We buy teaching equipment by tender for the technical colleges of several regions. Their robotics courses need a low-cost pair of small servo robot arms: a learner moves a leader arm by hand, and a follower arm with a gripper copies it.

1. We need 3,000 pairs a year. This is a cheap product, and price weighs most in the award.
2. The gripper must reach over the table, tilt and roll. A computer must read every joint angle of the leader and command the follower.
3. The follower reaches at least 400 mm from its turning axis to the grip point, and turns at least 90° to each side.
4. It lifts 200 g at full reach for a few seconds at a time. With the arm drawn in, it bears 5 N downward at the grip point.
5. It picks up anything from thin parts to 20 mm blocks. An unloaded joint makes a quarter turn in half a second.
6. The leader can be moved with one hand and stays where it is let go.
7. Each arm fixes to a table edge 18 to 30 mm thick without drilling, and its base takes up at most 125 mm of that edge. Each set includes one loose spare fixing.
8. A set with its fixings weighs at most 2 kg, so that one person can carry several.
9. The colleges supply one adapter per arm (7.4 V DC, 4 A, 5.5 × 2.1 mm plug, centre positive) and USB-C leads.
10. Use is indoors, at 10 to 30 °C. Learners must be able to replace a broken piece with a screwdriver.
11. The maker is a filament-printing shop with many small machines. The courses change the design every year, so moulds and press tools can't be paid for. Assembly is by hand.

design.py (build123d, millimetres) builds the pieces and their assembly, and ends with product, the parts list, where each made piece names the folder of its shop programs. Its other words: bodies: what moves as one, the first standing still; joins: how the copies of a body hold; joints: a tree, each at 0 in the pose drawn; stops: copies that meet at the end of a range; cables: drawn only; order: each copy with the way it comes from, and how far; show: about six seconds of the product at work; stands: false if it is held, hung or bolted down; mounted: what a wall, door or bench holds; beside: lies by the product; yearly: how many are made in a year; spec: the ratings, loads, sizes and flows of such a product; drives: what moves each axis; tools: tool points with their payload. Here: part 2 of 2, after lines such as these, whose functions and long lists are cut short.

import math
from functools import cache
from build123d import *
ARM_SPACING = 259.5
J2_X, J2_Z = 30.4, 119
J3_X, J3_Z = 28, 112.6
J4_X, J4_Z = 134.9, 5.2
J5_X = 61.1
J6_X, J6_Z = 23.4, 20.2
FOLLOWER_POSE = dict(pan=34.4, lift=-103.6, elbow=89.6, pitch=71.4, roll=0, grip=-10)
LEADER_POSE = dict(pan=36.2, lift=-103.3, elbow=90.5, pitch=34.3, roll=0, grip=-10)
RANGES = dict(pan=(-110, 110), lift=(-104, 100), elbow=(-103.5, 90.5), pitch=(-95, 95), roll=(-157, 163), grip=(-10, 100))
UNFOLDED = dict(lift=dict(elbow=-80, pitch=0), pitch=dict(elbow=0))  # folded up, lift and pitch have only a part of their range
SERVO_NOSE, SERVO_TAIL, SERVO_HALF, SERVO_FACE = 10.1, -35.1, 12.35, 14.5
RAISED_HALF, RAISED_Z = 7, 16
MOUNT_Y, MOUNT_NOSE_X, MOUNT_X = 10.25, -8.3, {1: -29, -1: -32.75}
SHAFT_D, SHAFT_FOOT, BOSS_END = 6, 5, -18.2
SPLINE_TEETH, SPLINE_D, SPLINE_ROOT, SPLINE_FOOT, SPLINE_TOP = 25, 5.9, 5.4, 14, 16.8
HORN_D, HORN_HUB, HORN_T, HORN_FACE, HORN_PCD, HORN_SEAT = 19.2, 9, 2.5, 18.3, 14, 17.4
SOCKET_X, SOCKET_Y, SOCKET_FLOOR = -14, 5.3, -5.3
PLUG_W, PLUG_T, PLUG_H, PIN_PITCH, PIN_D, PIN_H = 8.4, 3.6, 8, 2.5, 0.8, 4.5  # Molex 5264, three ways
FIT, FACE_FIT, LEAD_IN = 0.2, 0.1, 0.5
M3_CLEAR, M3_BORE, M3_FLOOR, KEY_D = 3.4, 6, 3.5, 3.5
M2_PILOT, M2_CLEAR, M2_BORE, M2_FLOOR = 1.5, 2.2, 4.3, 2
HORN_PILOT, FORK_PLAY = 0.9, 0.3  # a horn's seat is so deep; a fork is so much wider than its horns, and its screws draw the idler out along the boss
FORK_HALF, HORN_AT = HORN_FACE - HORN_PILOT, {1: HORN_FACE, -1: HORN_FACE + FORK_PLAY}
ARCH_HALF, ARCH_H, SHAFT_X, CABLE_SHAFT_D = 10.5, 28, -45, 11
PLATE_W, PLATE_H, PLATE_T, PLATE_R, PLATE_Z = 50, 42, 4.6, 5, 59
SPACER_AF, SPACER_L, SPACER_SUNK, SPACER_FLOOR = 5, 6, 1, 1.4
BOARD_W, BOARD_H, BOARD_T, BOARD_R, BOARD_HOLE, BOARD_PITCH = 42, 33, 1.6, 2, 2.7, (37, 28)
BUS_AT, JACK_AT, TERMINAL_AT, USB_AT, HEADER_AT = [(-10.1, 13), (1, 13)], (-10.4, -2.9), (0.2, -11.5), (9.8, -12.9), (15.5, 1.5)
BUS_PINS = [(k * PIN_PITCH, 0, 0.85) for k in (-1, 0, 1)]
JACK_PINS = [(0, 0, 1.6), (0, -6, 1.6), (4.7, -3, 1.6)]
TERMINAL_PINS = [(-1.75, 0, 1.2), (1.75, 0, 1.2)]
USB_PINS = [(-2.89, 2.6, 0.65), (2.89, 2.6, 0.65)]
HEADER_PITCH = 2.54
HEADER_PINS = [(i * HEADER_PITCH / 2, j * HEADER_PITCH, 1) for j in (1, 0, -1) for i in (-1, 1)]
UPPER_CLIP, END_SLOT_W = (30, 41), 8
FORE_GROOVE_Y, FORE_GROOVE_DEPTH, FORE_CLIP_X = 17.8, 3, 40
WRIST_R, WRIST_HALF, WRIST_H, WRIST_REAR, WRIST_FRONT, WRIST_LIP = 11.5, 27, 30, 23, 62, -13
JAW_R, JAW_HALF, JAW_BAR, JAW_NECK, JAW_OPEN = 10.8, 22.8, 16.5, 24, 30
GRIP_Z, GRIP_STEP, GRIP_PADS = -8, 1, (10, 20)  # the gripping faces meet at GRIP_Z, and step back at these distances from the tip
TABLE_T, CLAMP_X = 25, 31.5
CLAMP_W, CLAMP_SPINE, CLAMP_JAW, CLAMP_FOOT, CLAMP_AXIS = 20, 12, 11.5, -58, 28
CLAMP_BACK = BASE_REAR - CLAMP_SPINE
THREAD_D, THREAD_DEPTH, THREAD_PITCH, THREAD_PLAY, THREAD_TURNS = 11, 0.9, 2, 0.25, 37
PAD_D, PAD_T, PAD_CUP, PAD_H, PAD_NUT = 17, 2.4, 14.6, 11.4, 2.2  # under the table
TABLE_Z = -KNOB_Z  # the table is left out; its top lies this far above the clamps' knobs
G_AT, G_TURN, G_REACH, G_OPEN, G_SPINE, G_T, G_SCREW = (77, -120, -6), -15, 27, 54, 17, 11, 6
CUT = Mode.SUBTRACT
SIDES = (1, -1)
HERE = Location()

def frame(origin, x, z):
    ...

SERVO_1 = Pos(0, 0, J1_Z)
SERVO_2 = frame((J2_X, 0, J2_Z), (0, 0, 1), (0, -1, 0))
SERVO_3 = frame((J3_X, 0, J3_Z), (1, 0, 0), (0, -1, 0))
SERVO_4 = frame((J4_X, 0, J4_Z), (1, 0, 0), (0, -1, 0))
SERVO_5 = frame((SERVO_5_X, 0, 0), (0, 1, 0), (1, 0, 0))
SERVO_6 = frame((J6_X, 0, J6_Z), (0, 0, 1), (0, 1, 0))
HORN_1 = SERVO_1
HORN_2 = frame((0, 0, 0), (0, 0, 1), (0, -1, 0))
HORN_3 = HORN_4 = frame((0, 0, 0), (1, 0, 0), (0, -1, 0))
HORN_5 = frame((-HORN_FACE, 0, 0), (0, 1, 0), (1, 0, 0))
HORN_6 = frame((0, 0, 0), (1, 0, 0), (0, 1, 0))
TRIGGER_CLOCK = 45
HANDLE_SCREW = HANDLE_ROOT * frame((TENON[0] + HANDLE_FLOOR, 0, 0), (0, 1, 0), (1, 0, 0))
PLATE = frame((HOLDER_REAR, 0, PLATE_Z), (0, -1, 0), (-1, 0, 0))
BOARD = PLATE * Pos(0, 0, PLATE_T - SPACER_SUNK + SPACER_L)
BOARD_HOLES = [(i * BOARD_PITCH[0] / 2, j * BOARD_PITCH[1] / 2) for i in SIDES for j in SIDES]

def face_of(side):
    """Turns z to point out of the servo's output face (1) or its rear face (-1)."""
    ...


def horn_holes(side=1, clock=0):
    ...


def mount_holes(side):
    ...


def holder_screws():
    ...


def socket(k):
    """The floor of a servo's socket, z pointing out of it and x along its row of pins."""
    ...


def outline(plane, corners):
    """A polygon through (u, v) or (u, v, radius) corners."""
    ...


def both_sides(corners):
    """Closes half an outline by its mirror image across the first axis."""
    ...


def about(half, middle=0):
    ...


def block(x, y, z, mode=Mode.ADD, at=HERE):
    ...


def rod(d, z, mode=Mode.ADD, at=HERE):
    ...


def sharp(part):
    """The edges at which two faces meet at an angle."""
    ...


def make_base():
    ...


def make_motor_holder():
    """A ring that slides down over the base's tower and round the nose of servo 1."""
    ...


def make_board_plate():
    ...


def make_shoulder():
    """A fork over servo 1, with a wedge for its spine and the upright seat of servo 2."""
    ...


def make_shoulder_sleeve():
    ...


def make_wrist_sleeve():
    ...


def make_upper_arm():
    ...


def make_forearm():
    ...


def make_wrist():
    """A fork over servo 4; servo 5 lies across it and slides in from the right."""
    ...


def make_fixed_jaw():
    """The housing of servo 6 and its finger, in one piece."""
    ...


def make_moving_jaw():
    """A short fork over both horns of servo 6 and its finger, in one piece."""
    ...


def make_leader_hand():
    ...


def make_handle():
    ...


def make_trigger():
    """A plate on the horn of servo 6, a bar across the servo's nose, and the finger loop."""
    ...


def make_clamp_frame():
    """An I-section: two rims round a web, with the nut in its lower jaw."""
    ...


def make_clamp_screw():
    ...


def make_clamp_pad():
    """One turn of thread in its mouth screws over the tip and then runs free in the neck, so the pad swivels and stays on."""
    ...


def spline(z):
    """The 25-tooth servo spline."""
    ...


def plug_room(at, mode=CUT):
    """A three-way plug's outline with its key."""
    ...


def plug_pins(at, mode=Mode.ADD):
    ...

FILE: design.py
def make_servo_case():
    with BuildPart() as case:
        extrude(outline(Plane.XY, both_sides([(SERVO_TAIL, SERVO_HALF, 2), (SERVO_NOSE, SERVO_HALF, 2)])), SERVO_FACE, both=True)
        chamfer(sharp(case.part), 0.4)
        for z in (7.5, -6.5):
            with BuildSketch(Plane.XY.offset(z)):
                with Locations(((SERVO_NOSE + SERVO_TAIL) / 2, 0)):
                    Rectangle(SERVO_NOSE - SERVO_TAIL + 1, 2 * SERVO_HALF + 1)
                    RectangleRounded(SERVO_NOSE - SERVO_TAIL - 0.5, 2 * SERVO_HALF - 0.5, 1.8, mode=CUT)
            extrude(amount=0.3, mode=CUT)
        extrude(outline(Plane.XY, both_sides([(-33.5, RAISED_HALF, 2), (-11, RAISED_HALF, 2)])), RAISED_Z, dir=(0, 0, 1))
        extrude(outline(Plane.XY, both_sides([(-30.5, RAISED_HALF, 2), (-20, RAISED_HALF, 2)])), RAISED_Z, dir=(0, 0, -1))
        rod(SHAFT_D, (BOSS_END, 0))
        rod(2.5, (BOSS_END, -SERVO_FACE), CUT)
        rod(SHAFT_D + 0.06, (SHAFT_FOOT, SERVO_FACE), CUT)
        rod(HORN_HUB + 1, (SPLINE_FOOT - 0.3, SERVO_FACE), CUT)
        rod(M2_PILOT, (-5.5, 0), CUT, [hole * Pos(x - MOUNT_X[k], 0, 0) for k in SIDES for hole in mount_holes(k) for x in (MOUNT_X[k], MOUNT_NOSE_X)])
        plug_room([socket(k) for k in SIDES])
        plug_pins([socket(k) for k in SIDES])
    return case.part


def make_servo_output():
    with BuildPart() as output:
        rod(SHAFT_D, (SHAFT_FOOT, SPLINE_FOOT))
        extrude(spline(SPLINE_FOOT), SPLINE_TOP - SPLINE_FOOT)
        rod(3, (SPLINE_TOP - 7, SPLINE_TOP), CUT)
    return output.part


def horn(hub_foot):
    with BuildPart() as disc:
        rod(HORN_D, (HORN_FACE - HORN_T, HORN_FACE))
        chamfer(sharp(disc.part), 0.3)
        rod(HORN_HUB, (hub_foot, HORN_FACE))
        rod(3, (-HORN_T, 0), CUT, horn_holes())
    return disc.part


def make_splined_horn():
    with BuildPart() as disc:
        add(horn(SPLINE_FOOT))
        extrude(spline(SPLINE_FOOT), SPLINE_TOP - SPLINE_FOOT, mode=CUT)
        rod(M3_CLEAR, (0, HORN_FACE), CUT)
        rod(M3_BORE, (HORN_SEAT, HORN_FACE), CUT)
    return disc.part


def make_idler_horn():
    with BuildPart() as disc:
        add(horn(SERVO_FACE + FACE_FIT))
        rod(SHAFT_D + 0.08, (0, HORN_FACE), CUT)
    return disc.part


def make_plug():
    with BuildPart() as plug:
        plug_room(HERE, Mode.ADD)
        plug_pins(HERE, CUT)
    return plug.part


def pan_screw(d, length, head, high, point):
    with BuildPart() as screw:
        with BuildSketch(Plane.XZ):
            tip = (0.2, -length) if point > d / 2 else (d / 2 - point, -length)
            Polygon((0, -length), tip, (d / 2, point - length), (d / 2, 0), (head / 2, 0), (head / 2, 0.45 * high), (0.42 * head, 0.8 * high), (0.29 * head, high), (0, high), align=None)
        revolve(axis=Axis.Z)
        for turn in (0, 90):
            block(about(0.25 * head), about(0.06 * head), (0.4 * high, high), CUT, Rot(0, 0, turn))
    return screw.part


def make_spacer():
    with BuildPart() as spacer:
        with BuildSketch():
            RegularPolygon(SPACER_AF / 2, 6, major_radius=False)
            Circle(1.25, mode=CUT)
        extrude(amount=SPACER_L)
    return spacer.part


CONNECTORS = [(BUS_AT[0], BUS_PINS), (BUS_AT[1], BUS_PINS), (JACK_AT, JACK_PINS), (TERMINAL_AT, TERMINAL_PINS), (USB_AT, USB_PINS), (HEADER_AT, HEADER_PINS)]


def make_bus_board():
    with BuildPart() as board:
        with BuildSketch():
            RectangleRounded(BOARD_W, BOARD_H, BOARD_R)
            with Locations(BOARD_HOLES):
                Circle(BOARD_HOLE / 2, mode=CUT)
            for (x, y), pins in CONNECTORS:
                for u, v, d in pins:
                    with Locations((x + u, y + v)):
                        Circle(d / 2, mode=CUT)
        extrude(amount=BOARD_T)
    return board.part


def legs(pins, length=BOARD_T + 1.5):
    for x, y, d in pins:
        rod(d - 0.1, (-length, 0), at=Pos(x, y, 0))


def make_bus_socket():
    with BuildPart() as body:
        block(about(4.95), (-2.7, 2.2), (0, 6))
        plug_room(Pos(0, 0, 1.2))
        plug_pins(Pos(0, 0, 1.2))
        legs(BUS_PINS)
    return body.part


def make_dc_jack():
    with BuildPart() as jack:
        mouth = frame((0, -13.7, 6.5), (1, 0, 0), (0, 1, 0))
        block(about(4.5), (-13.7, -10.2), (0, 11))
        block(about(4.5), (-10.2, 0.8), (0, 6.5))
        rod(9, (0, 14.5), at=mouth)
        block((4, 5.4), about(1.2, -3), (0, 3))
        rod(6.3, (0, 10), CUT, mouth)  # for a 5.5 x 2.1 plug
        rod(2, (1.5, 10), at=mouth)
        legs(JACK_PINS)
    return jack.part


def make_terminal():
    with BuildPart() as terminal:
        extrude(outline(Plane.YZ, [(-4.5, 0), (3.1, 0), (3.1, 6), (2, 9), (-2.5, 9), (-4.5, 5.5)]), 3.5, both=True)
        for x, y, _ in TERMINAL_PINS:
            rod(2.6, (7, 9), CUT, Pos(x, y, 0))
            block(about(1.2, x), (-4.5, 0), (1.5, 4.5), CUT)
        legs(TERMINAL_PINS)
    return terminal.part


def make_usb_socket():
    with BuildPart() as usb:
        mouth = Plane((0, -3.65, 1.63), x_dir=(1, 0, 0), z_dir=(0, 1, 0))
        with BuildSketch(mouth):
            RectangleRounded(8.94, 3.26, 1.2)
        extrude(amount=7.3)
        with BuildSketch(mouth):
            RectangleRounded(8.34, 2.56, 1)  # USB Type-C
            Rectangle(6.7, 0.7, mode=CUT)
        extrude(amount=6, mode=CUT)
        legs(USB_PINS, 1)
    return usb.part


def make_jumper_header():
    with BuildPart() as header:
        block(about(HEADER_PITCH), about(1.5 * HEADER_PITCH), (0, 2.5))
        for x, y, _ in HEADER_PINS:
            block(about(0.32, x), about(0.32, y), (0, 8.3))
        for k in SIDES:
            block(about(1.2, k * HEADER_PITCH / 2), (-HEADER_PITCH / 2, 1.45 * HEADER_PITCH), (2.5, 8.5))
        legs(HEADER_PINS)
    return header.part


def make_g_clamp_frame():
    back = G_REACH + G_SPINE
    with BuildPart() as clamp:
        side = [(-10, 0), (-10, 3), (8, 11, 30), (back, 18, 15), (back, -G_OPEN - 13, 12), (0, -G_OPEN - 13), (0, -G_OPEN), (G_REACH, -G_OPEN, 3), (G_REACH, 0, 3)]
        flange = [(-10, 0), (-10, 3), (8, 6), (G_REACH + 6, 6, 7), (G_REACH + 6, -G_OPEN - 6, 7), (0, -G_OPEN - 6), (0, -G_OPEN), (G_REACH, -G_OPEN, 3), (G_REACH, 0, 3)]
        for corners, half in ((side, G_T / 2 - 2.5), (flange, G_T / 2)):
            casting = extrude(outline(Plane.XZ, corners), half, both=True, mode=Mode.PRIVATE)
            add(casting.fillet(1.2, casting.edges().filter_by(Axis.Y, reverse=True)))
        rod(15, (-G_OPEN - 13, -G_OPEN))
        rod(G_SCREW, (-G_OPEN - 13, -G_OPEN), CUT)
    return clamp.part


def make_g_clamp_screw():
    with BuildPart() as screw:
        with BuildSketch(Plane.XZ):
            Polygon((0, 0), (0, -79), (G_SCREW / 2, -79), (G_SCREW / 2, -12), (2, -10), (3.8, -7), (3.8, -4), (6.5, -2), (6.5, 0), align=None)
        revolve(axis=Axis.Z)
        rod(2.6, (-13, 39), at=Pos(0, 0, -75) * Rot(0, 90, 0))
    return screw.part


# Putting it together. Each copy is listed with its body and place, in the order of assembly.

places, bodies, order, joins, joints, stops, drives, cables = {}, {"bases": []}, [], [], [], [], [], []
SERVOS = {345: (0.49, 1.91, 270), 191: (0.48, 1.6, 490), 147: (0.47, 1.41, 640)}  # rated and stall N m, degrees a second, at 7.4 V; those of 191:1 are estimates
X, Y, Z = Vector(1, 0, 0), Vector(0, 1, 0), Vector(0, 0, 1)


def turned(place, way):
    return (place * Pos(way)).position - place.position


def listed(vector):
    return [round(v, 4) for v in vector]


def copy(piece, body, place):
    places.setdefault(piece, []).append(place)
    bodies.setdefault(body, []).append(name := f"{piece}-{len(places[piece])}")
    return name


def step(names, place, way, travel):
    return {"put": names, "from": listed(turned(place, way)), "travel": travel}


def put(piece, body, place, way, travel, steps=order):
    steps.append(step([name := copy(piece, body, place)], place, way, travel))
    return name


def screws(piece, body, spots, lift, travel=25, steps=order):
    steps.append(step([copy(piece, body, spot * Pos(0, 0, lift)) for spot in spots], spots[0], Z, travel))


class Arm:

    def __init__(self, name, x, pose, ratios):
        self.name, self.pose, self.ratios = name, pose, dict(zip(pose, ratios))
        self.base = Pos(x, 0, TABLE_Z) * Rot(0, 0, 90)
        self.shoulder = self.base * Rot(0, 0, pose["pan"])
        self.upper = self.shoulder * Pos(J2_X, 0, J2_Z) * Rot(0, pose["lift"], 0)
        self.fore = self.upper * Pos(J3_X, 0, J3_Z) * Rot(0, pose["elbow"], 0)
        self.wrist = self.fore * Pos(J4_X, 0, J4_Z) * Rot(0, pose["pitch"], 0)
        self.hand = self.wrist * Pos(J5_X, 0, 0) * Rot(pose["roll"], 0, 0)
        self.jaw = self.hand * Pos(J6_X, 0, J6_Z) * Rot(0, -pose["grip"], 0)
        self.ports = {}

    def at(self, link):
        return getattr(self, link)

    def body(self, link):
        return "bases" if link == "base" else f"{self.name.lower()} {link}"

    def shell(self, piece, link, way, travel, at=HERE, steps=order):
        return put(f"{self.name} {piece}", self.body(link), self.at(link) * at, way, travel, steps)

    def horns(self, link, hub, sides, steps):
        body = self.body(link)
        put("Splined horn", body, hub, Z, 6, steps)
        put("M3 screw", body, hub * Pos(0, 0, HORN_SEAT), Z, 8, steps)
        if -1 in sides:
            self.idler(link, hub, steps)

    def idler(self, link, hub, steps=order):
        put("Idler horn", self.body(link), hub * face_of(-1) * Pos(0, 0, FORK_PLAY), Z, 6, steps)

    def servo(self, joint, on, seat, moves, hub, axis, sides=SIDES, sockets=SIDES, steps=order):
        """Slides a servo into its pocket, screws it fast and plugs in its leads; this makes the joint and its drive."""
        name, ratio, seat, hub = f"{self.name.lower()} {joint}", self.ratios[joint], self.at(on) * seat, self.at(moves) * hub
        unit = [copy(f"Servo {ratio} case", self.body(on), seat), copy(f"Servo {ratio} output", self.body(moves), hub)]
        fitted, nose_first = [{"put": unit}], joint == "roll"
        if not nose_first:
            self.horns(moves, hub, sides, fitted)
        steps.extend([{"group": name, "steps": fitted}, step([f"@{name}"], seat, -X if nose_first else X, 48)])
        for side in sides if nose_first else SIDES:
            screws("M2 screw", self.body(on), [seat * hole for hole in mount_holes(side)], FACE_FIT + M2_FLOOR, 40, steps)
        if nose_first:
            self.horns(moves, hub, sides, steps)
        for k in sockets:
            joins.append([put("Bus plug", self.body(on), seat * socket(k), Z, 15 if nose_first else 9.5, steps), unit[0], "press"])  # a keyed plug, held by its contacts and friction latch
        self.ports.update({(joint, k): (on, seat * socket(k)) for k in sockets})
        joints.append({"name": name, "type": "hinge", "on": self.body(on), "moves": self.body(moves), "at": listed(hub.position),
                       "axis": listed(turned(self.at(moves), axis)), "range": [round(end - self.pose[joint], 1) for end in RANGES[joint]]})
        if joint in UNFOLDED:
            joints[-1]["after"] = {f"{self.name.lower()} {other}": round(angle - self.pose[other], 1) for other, angle in UNFOLDED[joint].items()}
        drives.append({"joint": name, "by": unit, **dict(zip(("rated", "peak", "speed"), SERVOS[ratio])), "brake": False})

    def fork(self, link, hub, sides=SIDES, clock=0):
        for side in sides:
            screws("M3 screw", self.body(link), [self.at(link) * hub * hole for hole in horn_holes(side, clock)], M3_FLOOR)

    def board(self, holder):
        plate, board, steps = self.base * PLATE, self.base * BOARD, []
        name = put(f"{self.name} board plate", "bases", plate, Z, 10, steps)
        for x, y in BOARD_HOLES:
            put("Spacer", "bases", seat := plate * Pos(x, y, PLATE_T - SPACER_SUNK), Z, 5, steps)
            put("Board screw", "bases", seat * face_of(-1) * Pos(0, 0, SPACER_FLOOR), Z, 10, steps)
        card = put("Bus board", "bases", board, Z, 5, steps)
        for piece, ((x, y), _) in zip(("Bus socket", "Bus socket", "DC jack", "Screw terminal", "USB socket", "Jumper header"), CONNECTORS):
            joins.append([put(piece, "bases", board * Pos(x, y, BOARD_T), Z, 6, steps), card, "solder"])
        for x, y in BOARD_HOLES:
            put("Board screw", "bases", board * Pos(x, y, BOARD_T), Z, 8, steps)
        order.extend([{"group": f"{self.name} board", "steps": steps}, step([f"@{self.name} board"], plate, X, 32)])
        joins.append([put("Bus plug", "bases", board * BOARD_PLUG, Z, 8), f"Bus socket-{len(places['Bus socket']) - 1}", "press"])  # plugged in
        joins.append([name, holder, "snap"])

    def build(self):
        """From the base to the roll horn, which both arms share."""
        self.shell("base", "base", Z, 10)
        self.servo("pan", "base", SERVO_1, "shoulder", HORN_1, Z, sides=(1,))
        # Lead 1 is laid into the arch and the entry before the holder comes down over it
        holder = self.shell("motor holder", "base", Z, 45)
        for spot in holder_screws():
            screws("M2 screw", "bases", [self.base * spot], FACE_FIT + M2_FLOOR)
        # The base lies on its back while the idler goes on and the shoulder shuts it in
        self.idler("shoulder", self.shoulder * HORN_1)
        self.shell("shoulder", "shoulder", X, 30)
        self.fork("shoulder", HORN_1)
        self.board(holder)
        self.shell("shoulder sleeve", "shoulder", X, 30, SERVO_2)
        self.servo("lift", "shoulder", SERVO_2, "upper", HORN_2, Y)
        self.shell("upper arm", "upper", Z, 30)
        self.fork("upper", HORN_2)
        self.servo("elbow", "upper", SERVO_3, "fore", HORN_3, Y)
        self.shell("forearm", "fore", X, 30)
        self.fork("fore", HORN_3)
        self.shell("wrist sleeve", "fore", X, 30, SERVO_4)
        self.servo("pitch", "fore", SERVO_4, "wrist", HORN_4, Y)
        wrist = []
        self.shell("wrist", "wrist", X, 10, steps=wrist)
        self.servo("roll", "wrist", SERVO_5, "hand", HORN_5, X, sides=(1,), steps=wrist)
        order.extend([{"group": f"{self.name} wrist unit", "steps": wrist}, step([f"@{self.name} wrist unit"], self.wrist, X, 28)])
        self.fork("wrist", HORN_4)

    def housing(self, piece):
        """Screws the housing of servo 6 to the roll horn; its lug meets the wrist's at both ends of the roll."""
        name = put(piece, self.body("hand"), self.hand, X, 6)
        self.fork("hand", HORN_5, (1,))
        stops.extend({"joint": f"{self.name.lower()} roll", "at": end - self.pose["roll"], "between": [name, f"{self.name} wrist-1"]} for end in RANGES["roll"])

    def clamps(self):
        """Each clamp slides on from behind and hangs on a foot by its upper jaw; its screw then draws the pad up against the table."""
        for k in (-1, 1):
            at, name = Pos(self.base.position.X + k * CLAMP_X, CLAMP_BACK + CLAMP_AXIS, TABLE_Z), f"clamp {len(places.get('Clamp frame', ())) + 1}"
            frame_copy, screw, pad = copy("Clamp frame", "bases", at), copy("Clamp screw", name, at), copy("Clamp pad", f"{name} pad", at)
            order.append(step([frame_copy, screw, pad], at, -Y, 40))
            joins.append([frame_copy, f"{self.name} base-1", "rests"])
            joints.append({"name": name, "type": "screw", "on": "bases", "moves": name, "at": listed(at.position), "axis": [0, 0, 1], "pitch": THREAD_PITCH,
                           "range": [360 / THREAD_PITCH * mm for mm in (CLAMP_FOOT + CLAMP_JAW + TABLE_T + PAD_H, TABLE_T)], "holds_by": [screw, frame_copy]})
            joints.append({"name": f"{name} pad", "type": "hinge", "on": name, "moves": f"{name} pad", "at": listed(at.position), "axis": [0, 0, 1], "slack": True})


BOARD_PLUG = Pos(*BUS_AT[0], BOARD_T + 1.2)
follower = Arm("Follower", 0, FOLLOWER_POSE, (345,) * 6)
leader = Arm("Leader", ARM_SPACING, LEADER_POSE, (191, 345, 191, 147, 147, 147))

follower.build()
follower.housing("Fixed jaw")
follower.servo("grip", "hand", SERVO_6, "jaw", HORN_6, -Y, sockets=(-1,))
# The moving jaw slides onto its horns a quarter open, and is then swung shut
order.append({**step([copy("Moving jaw", "follower jaw", follower.jaw)], follower.jaw * Rot(0, -JAW_OPEN, 0), X, 25),
              "turn": {"at": listed(follower.jaw.position), "axis": listed(turned(follower.jaw, -Y)), "angle": JAW_OPEN}})
follower.fork("jaw", HORN_6)

leader.build()
leader.housing("Leader hand")
leader.servo("grip", "hand", SERVO_6, "jaw", HORN_6 * Rot(0, 0, TRIGGER_CLOCK), -Y, sides=(1,), sockets=(-1,))
put("Handle", "leader hand", leader.hand, X, 16)
screws("Handle screw", "leader hand", [leader.hand * HANDLE_SCREW], 0, 28)
order.append({"put": [copy("Trigger", "leader jaw", leader.jaw)], "path": [listed(turned(leader.hand, way)) for way in (Y * 3, (X + Z) * 30)]})
leader.fork("jaw", HORN_6, (1,), TRIGGER_CLOCK)

follower.clamps()
leader.clamps()
order.append({"put": [copy(f"G clamp {part}", "bases", Pos(0, 0, TABLE_Z) * Pos(*G_AT) * Rot(0, 0, G_TURN)) for part in ("frame", "screw")], "from": [0, -1, 0], "travel": 20})

# Electrics, for each arm. Drive rail: 7.4 V, 4 A from a current-limited plug-in adapter (left out, as is the computer's USB lead) into the board's
# DC jack or screw terminal (one of the two), through a resettable 3 A fuse and a transistor against swapped wires, to both bus sockets.
# Logic rail: 3.3 V, 30 mA for the USB chip and buffers, from USB's 5 V or the drive rail, so that the port stays open when the drives sag or are unplugged.
# A stalled servo draws about 3 A, a plug's steady rating; holding a share s of its stall torque it chops, and takes 3 s^2 A from the rail.
# Lead 1 carries the sum: 1 A stretched out empty, 2.4 A with 200 g in the middle pose, and 3.7 A with 200 g at full reach,
# which the lift servo's own overload guard allows for seconds only. The fuse cuts off a short or a jam on a stronger supply.
# Each servo holds its own motor, bridge and encoder. Lead 1 runs from the board to servo 1, leads 2 to 6 from servo to servo:
# white data, red 7.4 V, black ground, 22 AWG. They slide in their clips, so a whole loop is a joint's slack.
# There are no brakes, fans or stop button; pulling the DC plug cuts the drives.
WIRE_D, WIRES = 1.2, ("white plastic", "#d81e2c plastic", "black plastic")


def lead(arm, start, stations, end):
    """A flat three-wire lead from plug to plug. A station is (link, point, way across from white to black), with its direction if that is set."""

    def plug(link, at, sign):
        return arm.body(link), (at * Pos(0, 0, PLUG_H)).position, turned(at, -X) * PIN_PITCH, turned(at, Z * sign)

    def station(link, point, across, way=None):
        at = arm.at(link)
        return arm.body(link), (at * Pos(point)).position, turned(at, Vector(across)).normalized() * WIRE_D, way and turned(at, Vector(way)).normalized()

    path, wires = [plug(*start, 1), *(station(*s) for s in stations), plug(*end, -1)], [[], [], []]
    for k, (body, point, across, way) in enumerate(path):
        if way is None:
            way = ((point - path[k - 1][1]).normalized() + (path[k + 1][1] - point).normalized()).normalized()
        across = (across - way * across.dot(way)).normalized() * across.length
        for side, wire in enumerate(wires, -1):
            wire.append([body, listed(point + across * side), listed(way)])
    cables.extend({"d": WIRE_D, "finish": finish, "through": wire} for finish, wire in zip(WIRES, wires))


def wire_up(arm, board_loop, wrist_loop, wrist_socket, hand_loop):
    def port(joint, k):
        return arm.ports[joint, k]

    under, beside, x, y, z = 28.2, 17.6, (1, 0, 0), (0, 1, 0), (0, 0, 1)
    back = (-1, 0, 0)
    lead(arm, ("base", arm.base * BOARD * BOARD_PLUG), [
        *[("base", point, y) for point in board_loop], ("base", (-66, 0, 35), y, x), ("base", (-56, -1, 35), y, x),
        ("base", (-39, -3.7, under), y, x), ("base", (-27, -4.4, under), y, x), ("base", (-19, -SOCKET_Y, under), y, x)], port("pan", -1))
    lead(arm, port("pan", 1), [
        ("base", (-19, SOCKET_Y, under), y, back), ("base", (-27, 4.4, under), y, back), ("base", (-38, 2.5, under), y, back), ("base", (-45, 1.5, 36), y, z),
        ("base", (SHAFT_X, 1.5, 71), y, z), ("base", (-46, -7, 79), (0, 0.5, 1)), ("base", (-39, -15, 78.5), z), ("base", (-30, -9, 78.5), z),
        ("base", (-26, 5, 78.5), z), ("shoulder", (-3, 27, 73), (0, 0.5, 1)), ("shoulder", (16, 22.5, 67.5), z, (1, -0.45, 0)),
        ("shoulder", (25.3, beside, 77), back, z), ("shoulder", (25.3, beside, 100.6), back, z)], port("lift", 1))
    lead(arm, port("lift", -1), [
        ("shoulder", (35.7, 20, 105), back, y), ("shoulder", (43.5, 29, 109.5), y), ("upper", (6, 30, -13), y), ("upper", (13.8, 30, 2), y, z), ("upper", (13.7, 29.6, UPPER_CLIP[0]), (1, 1, 0), z),
        ("upper", (13.7, 29.6, UPPER_CLIP[1]), (1, 1, 0), z), ("upper", (13.8, 24.5, 75), (1, 1, 0)), ("upper", (13.8, 22.5, 99), y, z)], port("elbow", -1))
    lead(arm, port("elbow", 1), [
        ("upper", (14, 24, 117.9), z, y), ("fore", (3, 28.5, -8.5), (-0.5, 0.5, 1)), ("fore", (19, 27.8, 4.5), z), ("fore", (29.5, 24, 11), (0, -1, 0.3), (1, -0.8, 0.1)),
        ("fore", (FORE_CLIP_X + 1, FORE_GROOVE_Y, 10.1), (0, -1, 0), x), ("fore", (54, FORE_GROOVE_Y, 10.1), (0, -1, 0), x), ("fore", (68, 17.5, 13.2), (0, -1, 0.3)),
        ("fore", (88, 16.2, 14.1), (0, -0.6, 1), (1, 0, -0.05)), ("fore", (99.5, beside, 10.1), z, x), ("fore", (116.5, beside, 10.3), z, x)], port("pitch", 1))
    lead(arm, port("pitch", -1), [("fore", (J4_X + SOCKET_X, 24, J4_Z - SOCKET_Y), z, y), *wrist_loop], port("roll", wrist_socket))
    lead(arm, port("roll", -wrist_socket), [
        *hand_loop, ("wrist", (NOTCH_X, -24, 19), x, (0, -1, 0.2)), ("wrist", (30, -68, 16), (0.7, 0.7, 0)), ("hand", (6, -76, 4), (0.3, 1, 0)),
        ("hand", (J6_X - SOCKET_Y, -26, J6_Z + SOCKET_X), x, y)], port("grip", -1))


# Where the wrist's leads cross the pitch joint they lie under the left prong's waist or in the rear wall's notch, which the sleeve doesn't reach
NOTCH_X, WAIST_X, WAIST_Z = WRIST_REAR + 1.4, WRIST_REAR - 3.5, -9.4
wire_up(follower, [(-95, 6, 69), (-104, -4, 57), (-101, -14, 42), (-89, -13, 31), (-77, -3.5, 33.5)],
        [("wrist", (4, 38, -31), (-1, 0.3, 0)), ("wrist", (18, 40, -43), (-0.3, 1, -0.7)), ("wrist", (32, 40, -35), (0.7, 1, -0.3)), ("wrist", (28, 39, -19), (1, 0.5, 0.5)),
         ("wrist", (WAIST_X, WRIST_HALF + 1, WAIST_Z), (1, 0, 0), (0, -1, 0)), ("wrist", (WAIST_X, FORK_HALF - 1, WAIST_Z), (1, 0, 0), (0, -1, 0)),
         ("wrist", (20.5, 5, -7), (0.7, 0, 0.7)), ("wrist", (22.5, -6, -5.6), (0, 0, 1), (0.3, -1, 0))], -1,
        [("wrist", (NOTCH_X, SOCKET_X, 10.5), (1, 0, 0), (0, 0, 1))])
wire_up(leader, [(-95, 7, 70), (-103, -2, 60), (-101, -9, 46), (-90, -8, 35.5), (-78, -2, 34)],
        [("wrist", (13, 33, -11), (0, 0.3, 1), (1, 0, -0.2)), ("wrist", (28, 31, -14), (0, 1, 0.3), (1, 0, 0)), ("wrist", (34, 31, -5), (0, 1, 0), (-0.4, 0, 1)),
         ("wrist", (25, 27, 13), (0.7, 0.7, 0.3)), ("wrist", (NOTCH_X - 1, 4, 27), (1, 0, 0)), ("wrist", (NOTCH_X - 2, -19, 35), (1, 0, 0), (0, -1, 0)), ("wrist", (NOTCH_X - 2, -25, 28), (1, 0, 0), (0, 0.1, -1)),
         ("wrist", (NOTCH_X - 1, -16, 21.5), (1, 0, 0)), ("wrist", (NOTCH_X, SOCKET_X + 1.7, 10.5), (1, 0, 0), (0, 0, -1))], 1,
        [("wrist", (NOTCH_X, SOCKET_X - 1.7, z), (1, 0, 0), (0, 0, 1)) for z in (0, 12)])

def both(seconds, **angles):
    """The follower copies the leader; angles count from the middle pose."""
    return {"move": {f"{arm.name.lower()} {joint}": round(angle - arm.pose[joint], 1) for arm in (follower, leader) for joint, angle in angles.items()}, "seconds": seconds}


def copies(piece, shape):
    return [place * shape for place in places[piece]]


if __name__ == "__main__":
    base, holder, plate, shoulder = make_base(), make_motor_holder(), make_board_plate(), make_shoulder()
    shoulder_sleeve, upper_arm, forearm, wrist_sleeve, wrist = make_shoulder_sleeve(), make_upper_arm(), make_forearm(), make_wrist_sleeve(), make_wrist()
    case, output = make_servo_case(), make_servo_output()
    assembly = Compound(children=[
        *copies("Follower base", base),  # Follower base
        *copies("Follower motor holder", holder),  # Follower motor holder
        *copies("Follower board plate", plate),  # Follower board plate
        *copies("Follower shoulder", shoulder),  # Follower shoulder
        *copies("Follower shoulder sleeve", shoulder_sleeve),  # Follower shoulder sleeve
        *copies("Follower upper arm", upper_arm),  # Follower upper arm
        *copies("Follower forearm", forearm),  # Follower forearm
        *copies("Follower wrist sleeve", wrist_sleeve),  # Follower wrist sleeve
        *copies("Follower wrist", wrist),  # Follower wrist
        *copies("Fixed jaw", make_fixed_jaw()),  # Fixed jaw
        *copies("Moving jaw", make_moving_jaw()),  # Moving jaw
        *copies("Leader base", base),  # Leader base
        *copies("Leader motor holder", holder),  # Leader motor holder
        *copies("Leader board plate", plate),  # Leader board plate
        *copies("Leader shoulder", shoulder),  # Leader shoulder
        *copies("Leader shoulder sleeve", shoulder_sleeve),  # Leader shoulder sleeve
        *copies("Leader upper arm", upper_arm),  # Leader upper arm
        *copies("Leader forearm", forearm),  # Leader forearm
        *copies("Leader wrist sleeve", wrist_sleeve),  # Leader wrist sleeve
        *copies("Leader wrist", wrist),  # Leader wrist
        *copies("Leader hand", make_leader_hand()),  # Leader hand
        *copies("Handle", make_handle()),  # Handle
        *copies("Trigger", make_trigger()),  # Trigger
        *copies("Clamp frame", make_clamp_frame()),  # Clamp frame
        *copies("Clamp screw", make_clamp_screw()),  # Clamp screw
        *copies("Clamp pad", make_clamp_pad()),  # Clamp pad
        *copies("Bus board", make_bus_board()),  # Bus board
        *copies("Servo 345 case", case),  # Servo 345 case
        *copies("Servo 345 output", output),  # Servo 345 output
        *copies("Servo 191 case", case),  # Servo 191 case
        *copies("Servo 191 output", output),  # Servo 191 output
        *copies("Servo 147 case", case),  # Servo 147 case
        *copies("Servo 147 output", output),  # Servo 147 output
        *copies("Splined horn", make_splined_horn()),  # Splined horn
        *copies("Idler horn", make_idler_horn()),  # Idler horn
        *copies("M3 screw", pan_screw(3, 6, 5.6, 2.4, 0.35)),  # M3 screw
        *copies("M2 screw", pan_screw(2, 6, 3.8, 1.65, 1.6)),  # M2 screw
        *copies("Handle screw", pan_screw(2.9, 16, 5.5, 2.4, 2.3)),  # Handle screw
        *copies("Board screw", pan_screw(2.5, 4, 5, 2.1, 0.3)),  # Board screw
        *copies("Spacer", make_spacer()),  # Spacer
        *copies("Bus plug", make_plug()),  # Bus plug
        *copies("Bus socket", make_bus_socket()),  # Bus socket
        *copies("DC jack", make_dc_jack()),  # DC jack
        *copies("Screw terminal", make_terminal()),  # Screw terminal
        *copies("USB socket", make_usb_socket()),  # USB socket
        *copies("Jumper header", make_jumper_header()),  # Jumper header
        *copies("G clamp frame", make_g_clamp_frame()),  # G clamp frame
        *copies("G clamp screw", make_g_clamp_screw()),  # G clamp screw
    ])

WHITE, BLACK, RED = "#f2f3f5 plastic", "#1c1c1f plastic", "#e8141e plastic"
SHARED = ("base", "motor holder", "board plate", "shoulder", "shoulder sleeve", "upper arm", "forearm", "wrist sleeve", "wrist")
SERVO_NAMES = {345: "C001", 191: "C044", 147: "C046"}
GRASP = listed((follower.hand * Pos(98, 0, GRIP_Z)).position)
HORN_THREADS = [{"male": False, "d": 3, "pitch": 0.5, "from": listed(hole.position), "to": listed(hole.position - Z * HORN_T)} for hole in horn_holes()]


def made(name, finish):
    return {"folder": name.lower().replace(" ", "_"), "material": "PLA", "finish": finish}


def servo_part(ratio, **words):
    return {"bought": f"Feetech STS3215-{SERVO_NAMES[ratio]} bus servo 7.4 V, {ratio}:1 metal gears, 12-bit magnetic encoder", **words}


product = {
    "name": "SO-ARM101 leader and follower arms",
    "yearly": 3000,
    "pieces": {
        **{f"Follower {name}": made(name, WHITE) for name in SHARED},
        **{f"Leader {name}": made(name, BLACK) for name in SHARED},
        **{name: made(name, WHITE) for name in ("Fixed jaw", "Moving jaw")},
        **{name: made(name, BLACK) for name in ("Leader hand", "Handle", "Trigger")},
        **{f"Clamp {part}": {"bought": "table clamp, moulded, opens 50 mm, with knob screw and swivel pad", "material": "PA6-GF30", "finish": RED, "grams": grams}
           for part, grams in (("frame", 24), ("screw", 14), ("pad", 1.5))},
        "Bus board": {"folder": "bus_board", "material": "FR4", "finish": "black plastic"},
        **{f"Servo {ratio} case": servo_part(ratio, material="PA6-GF30", finish="black plastic", grams=53) for ratio in SERVOS},
        **{f"Servo {ratio} output": servo_part(ratio, material="brass C360", finish="brass", grams=2, threads=[
            {"male": False, "d": 3, "pitch": 0.5, "from": [0, 0, SPLINE_TOP], "to": listed(Z * (SPLINE_TOP - 7))}]) for ratio in SERVOS},
        "Splined horn": {"bought": "servo horn 25T, disc 19.2, 4 x M3 on 14", "material": "aluminium 6061-T6", "finish": "aluminium", "grams": 1.8, "threads": HORN_THREADS},
        "Idler horn": {"bought": "servo idler horn, disc 19.2, 4 x M3 on 14", "material": "aluminium 6061-T6", "finish": "aluminium", "grams": 1.6, "threads": HORN_THREADS},
        "M3 screw": {"bought": "ISO7045 M3x6"},  # with a nylon locking patch
        "M2 screw": {"bought": "TAPPING 2x6"},
        "Handle screw": {"bought": "TAPPING 2.9x16"},
        "Board screw": {"bought": "ISO7045 M2.5x4"},
        "Spacer": {"bought": "hex spacer M2.5 x 6, 5 across flats", "material": "brass C360", "finish": "brass", "grams": 0.8, "threads": [
            {"male": False, "d": 2.5, "pitch": 0.45, "from": [0, 0, SPACER_L], "to": [0, 0, 0]}]},
        "Bus plug": {"bought": "Molex 5264 plug, 3 ways at 2.5, 3 A, crimped on the lead", "material": "PA6", "finish": "white plastic", "grams": 0.3},
        "Bus socket": {"bought": "Molex 5267 socket, 3 ways at 2.5, 3 A", "material": "PA6", "finish": "white plastic", "grams": 0.3},
        "DC jack": {"bought": "DC jack 5.5 x 2.1, 5 A, PJ-102AH", "material": "PBT-GF30", "finish": "black plastic", "grams": 1.3},
        "Screw terminal": {"bought": "screw terminal, 2 ways at 3.5, 10 A", "material": "PA6", "finish": "#35a866 plastic", "grams": 1.2},
        "USB socket": {"bought": "USB-C receptacle, 16 pins", "material": "stainless steel 304", "finish": "stainless steel", "grams": 0.5},
        "Jumper header": {"bought": "pin header 2 x 3 at 2.54 with two jumpers", "material": "PBT-GF30", "finish": "#e8d020 plastic", "grams": 0.6},
        "G clamp frame": {"bought": "G-clamp 50 mm", "material": "cast iron", "finish": "#1f8a6b paint", "grams": 95},
        "G clamp screw": {"bought": "G-clamp 50 mm", "material": "steel C45", "finish": "blackened steel", "grams": 20},
    },
    "bodies": bodies,
    "joins": joins,
    "joints": joints,
    "stops": stops,
    "drives": drives,
    # 200 g at full reach asks 1.8 N m of the lift servo, which stalls at 1.91, that is for seconds, and work is done closer in
    "tools": [{"on": "Fixed jaw-1", "at": GRASP, "payload_kg": 0.2}],
    "cables": cables,
    "order": order,
    "show": [
        both(1.4, lift=-35, elbow=20, pitch=45, grip=55),
        both(1.2, pan=25, lift=25, elbow=0, pitch=45, roll=-80),
        both(0.5, grip=10),
        both(1.3, pan=-35, lift=-20, elbow=-5, pitch=60, roll=0),
        both(0.9, lift=15, elbow=10, pitch=45, grip=60),
        {"move": {drive["joint"]: 0 for drive in drives}, "seconds": 1.5},
    ],
    "stands": False,
    # The table, which is left out, is squeezed between the bases on its top and the clamps' pads on its underside
    "mounted": ["Follower base-1", "Leader base-1", *(f"Clamp pad-{k}" for k in (1, 2, 3, 4))],
    "beside": ["G clamp frame-1", "G clamp screw-1"],
    "spec": {"grams": 1760, "volts": 7.4, "loads": [{"on": "Fixed jaw-1", "newtons": 5, "way": [0, 0, -1], "at": GRASP}]},  # 500 g in the gripper, close in
}
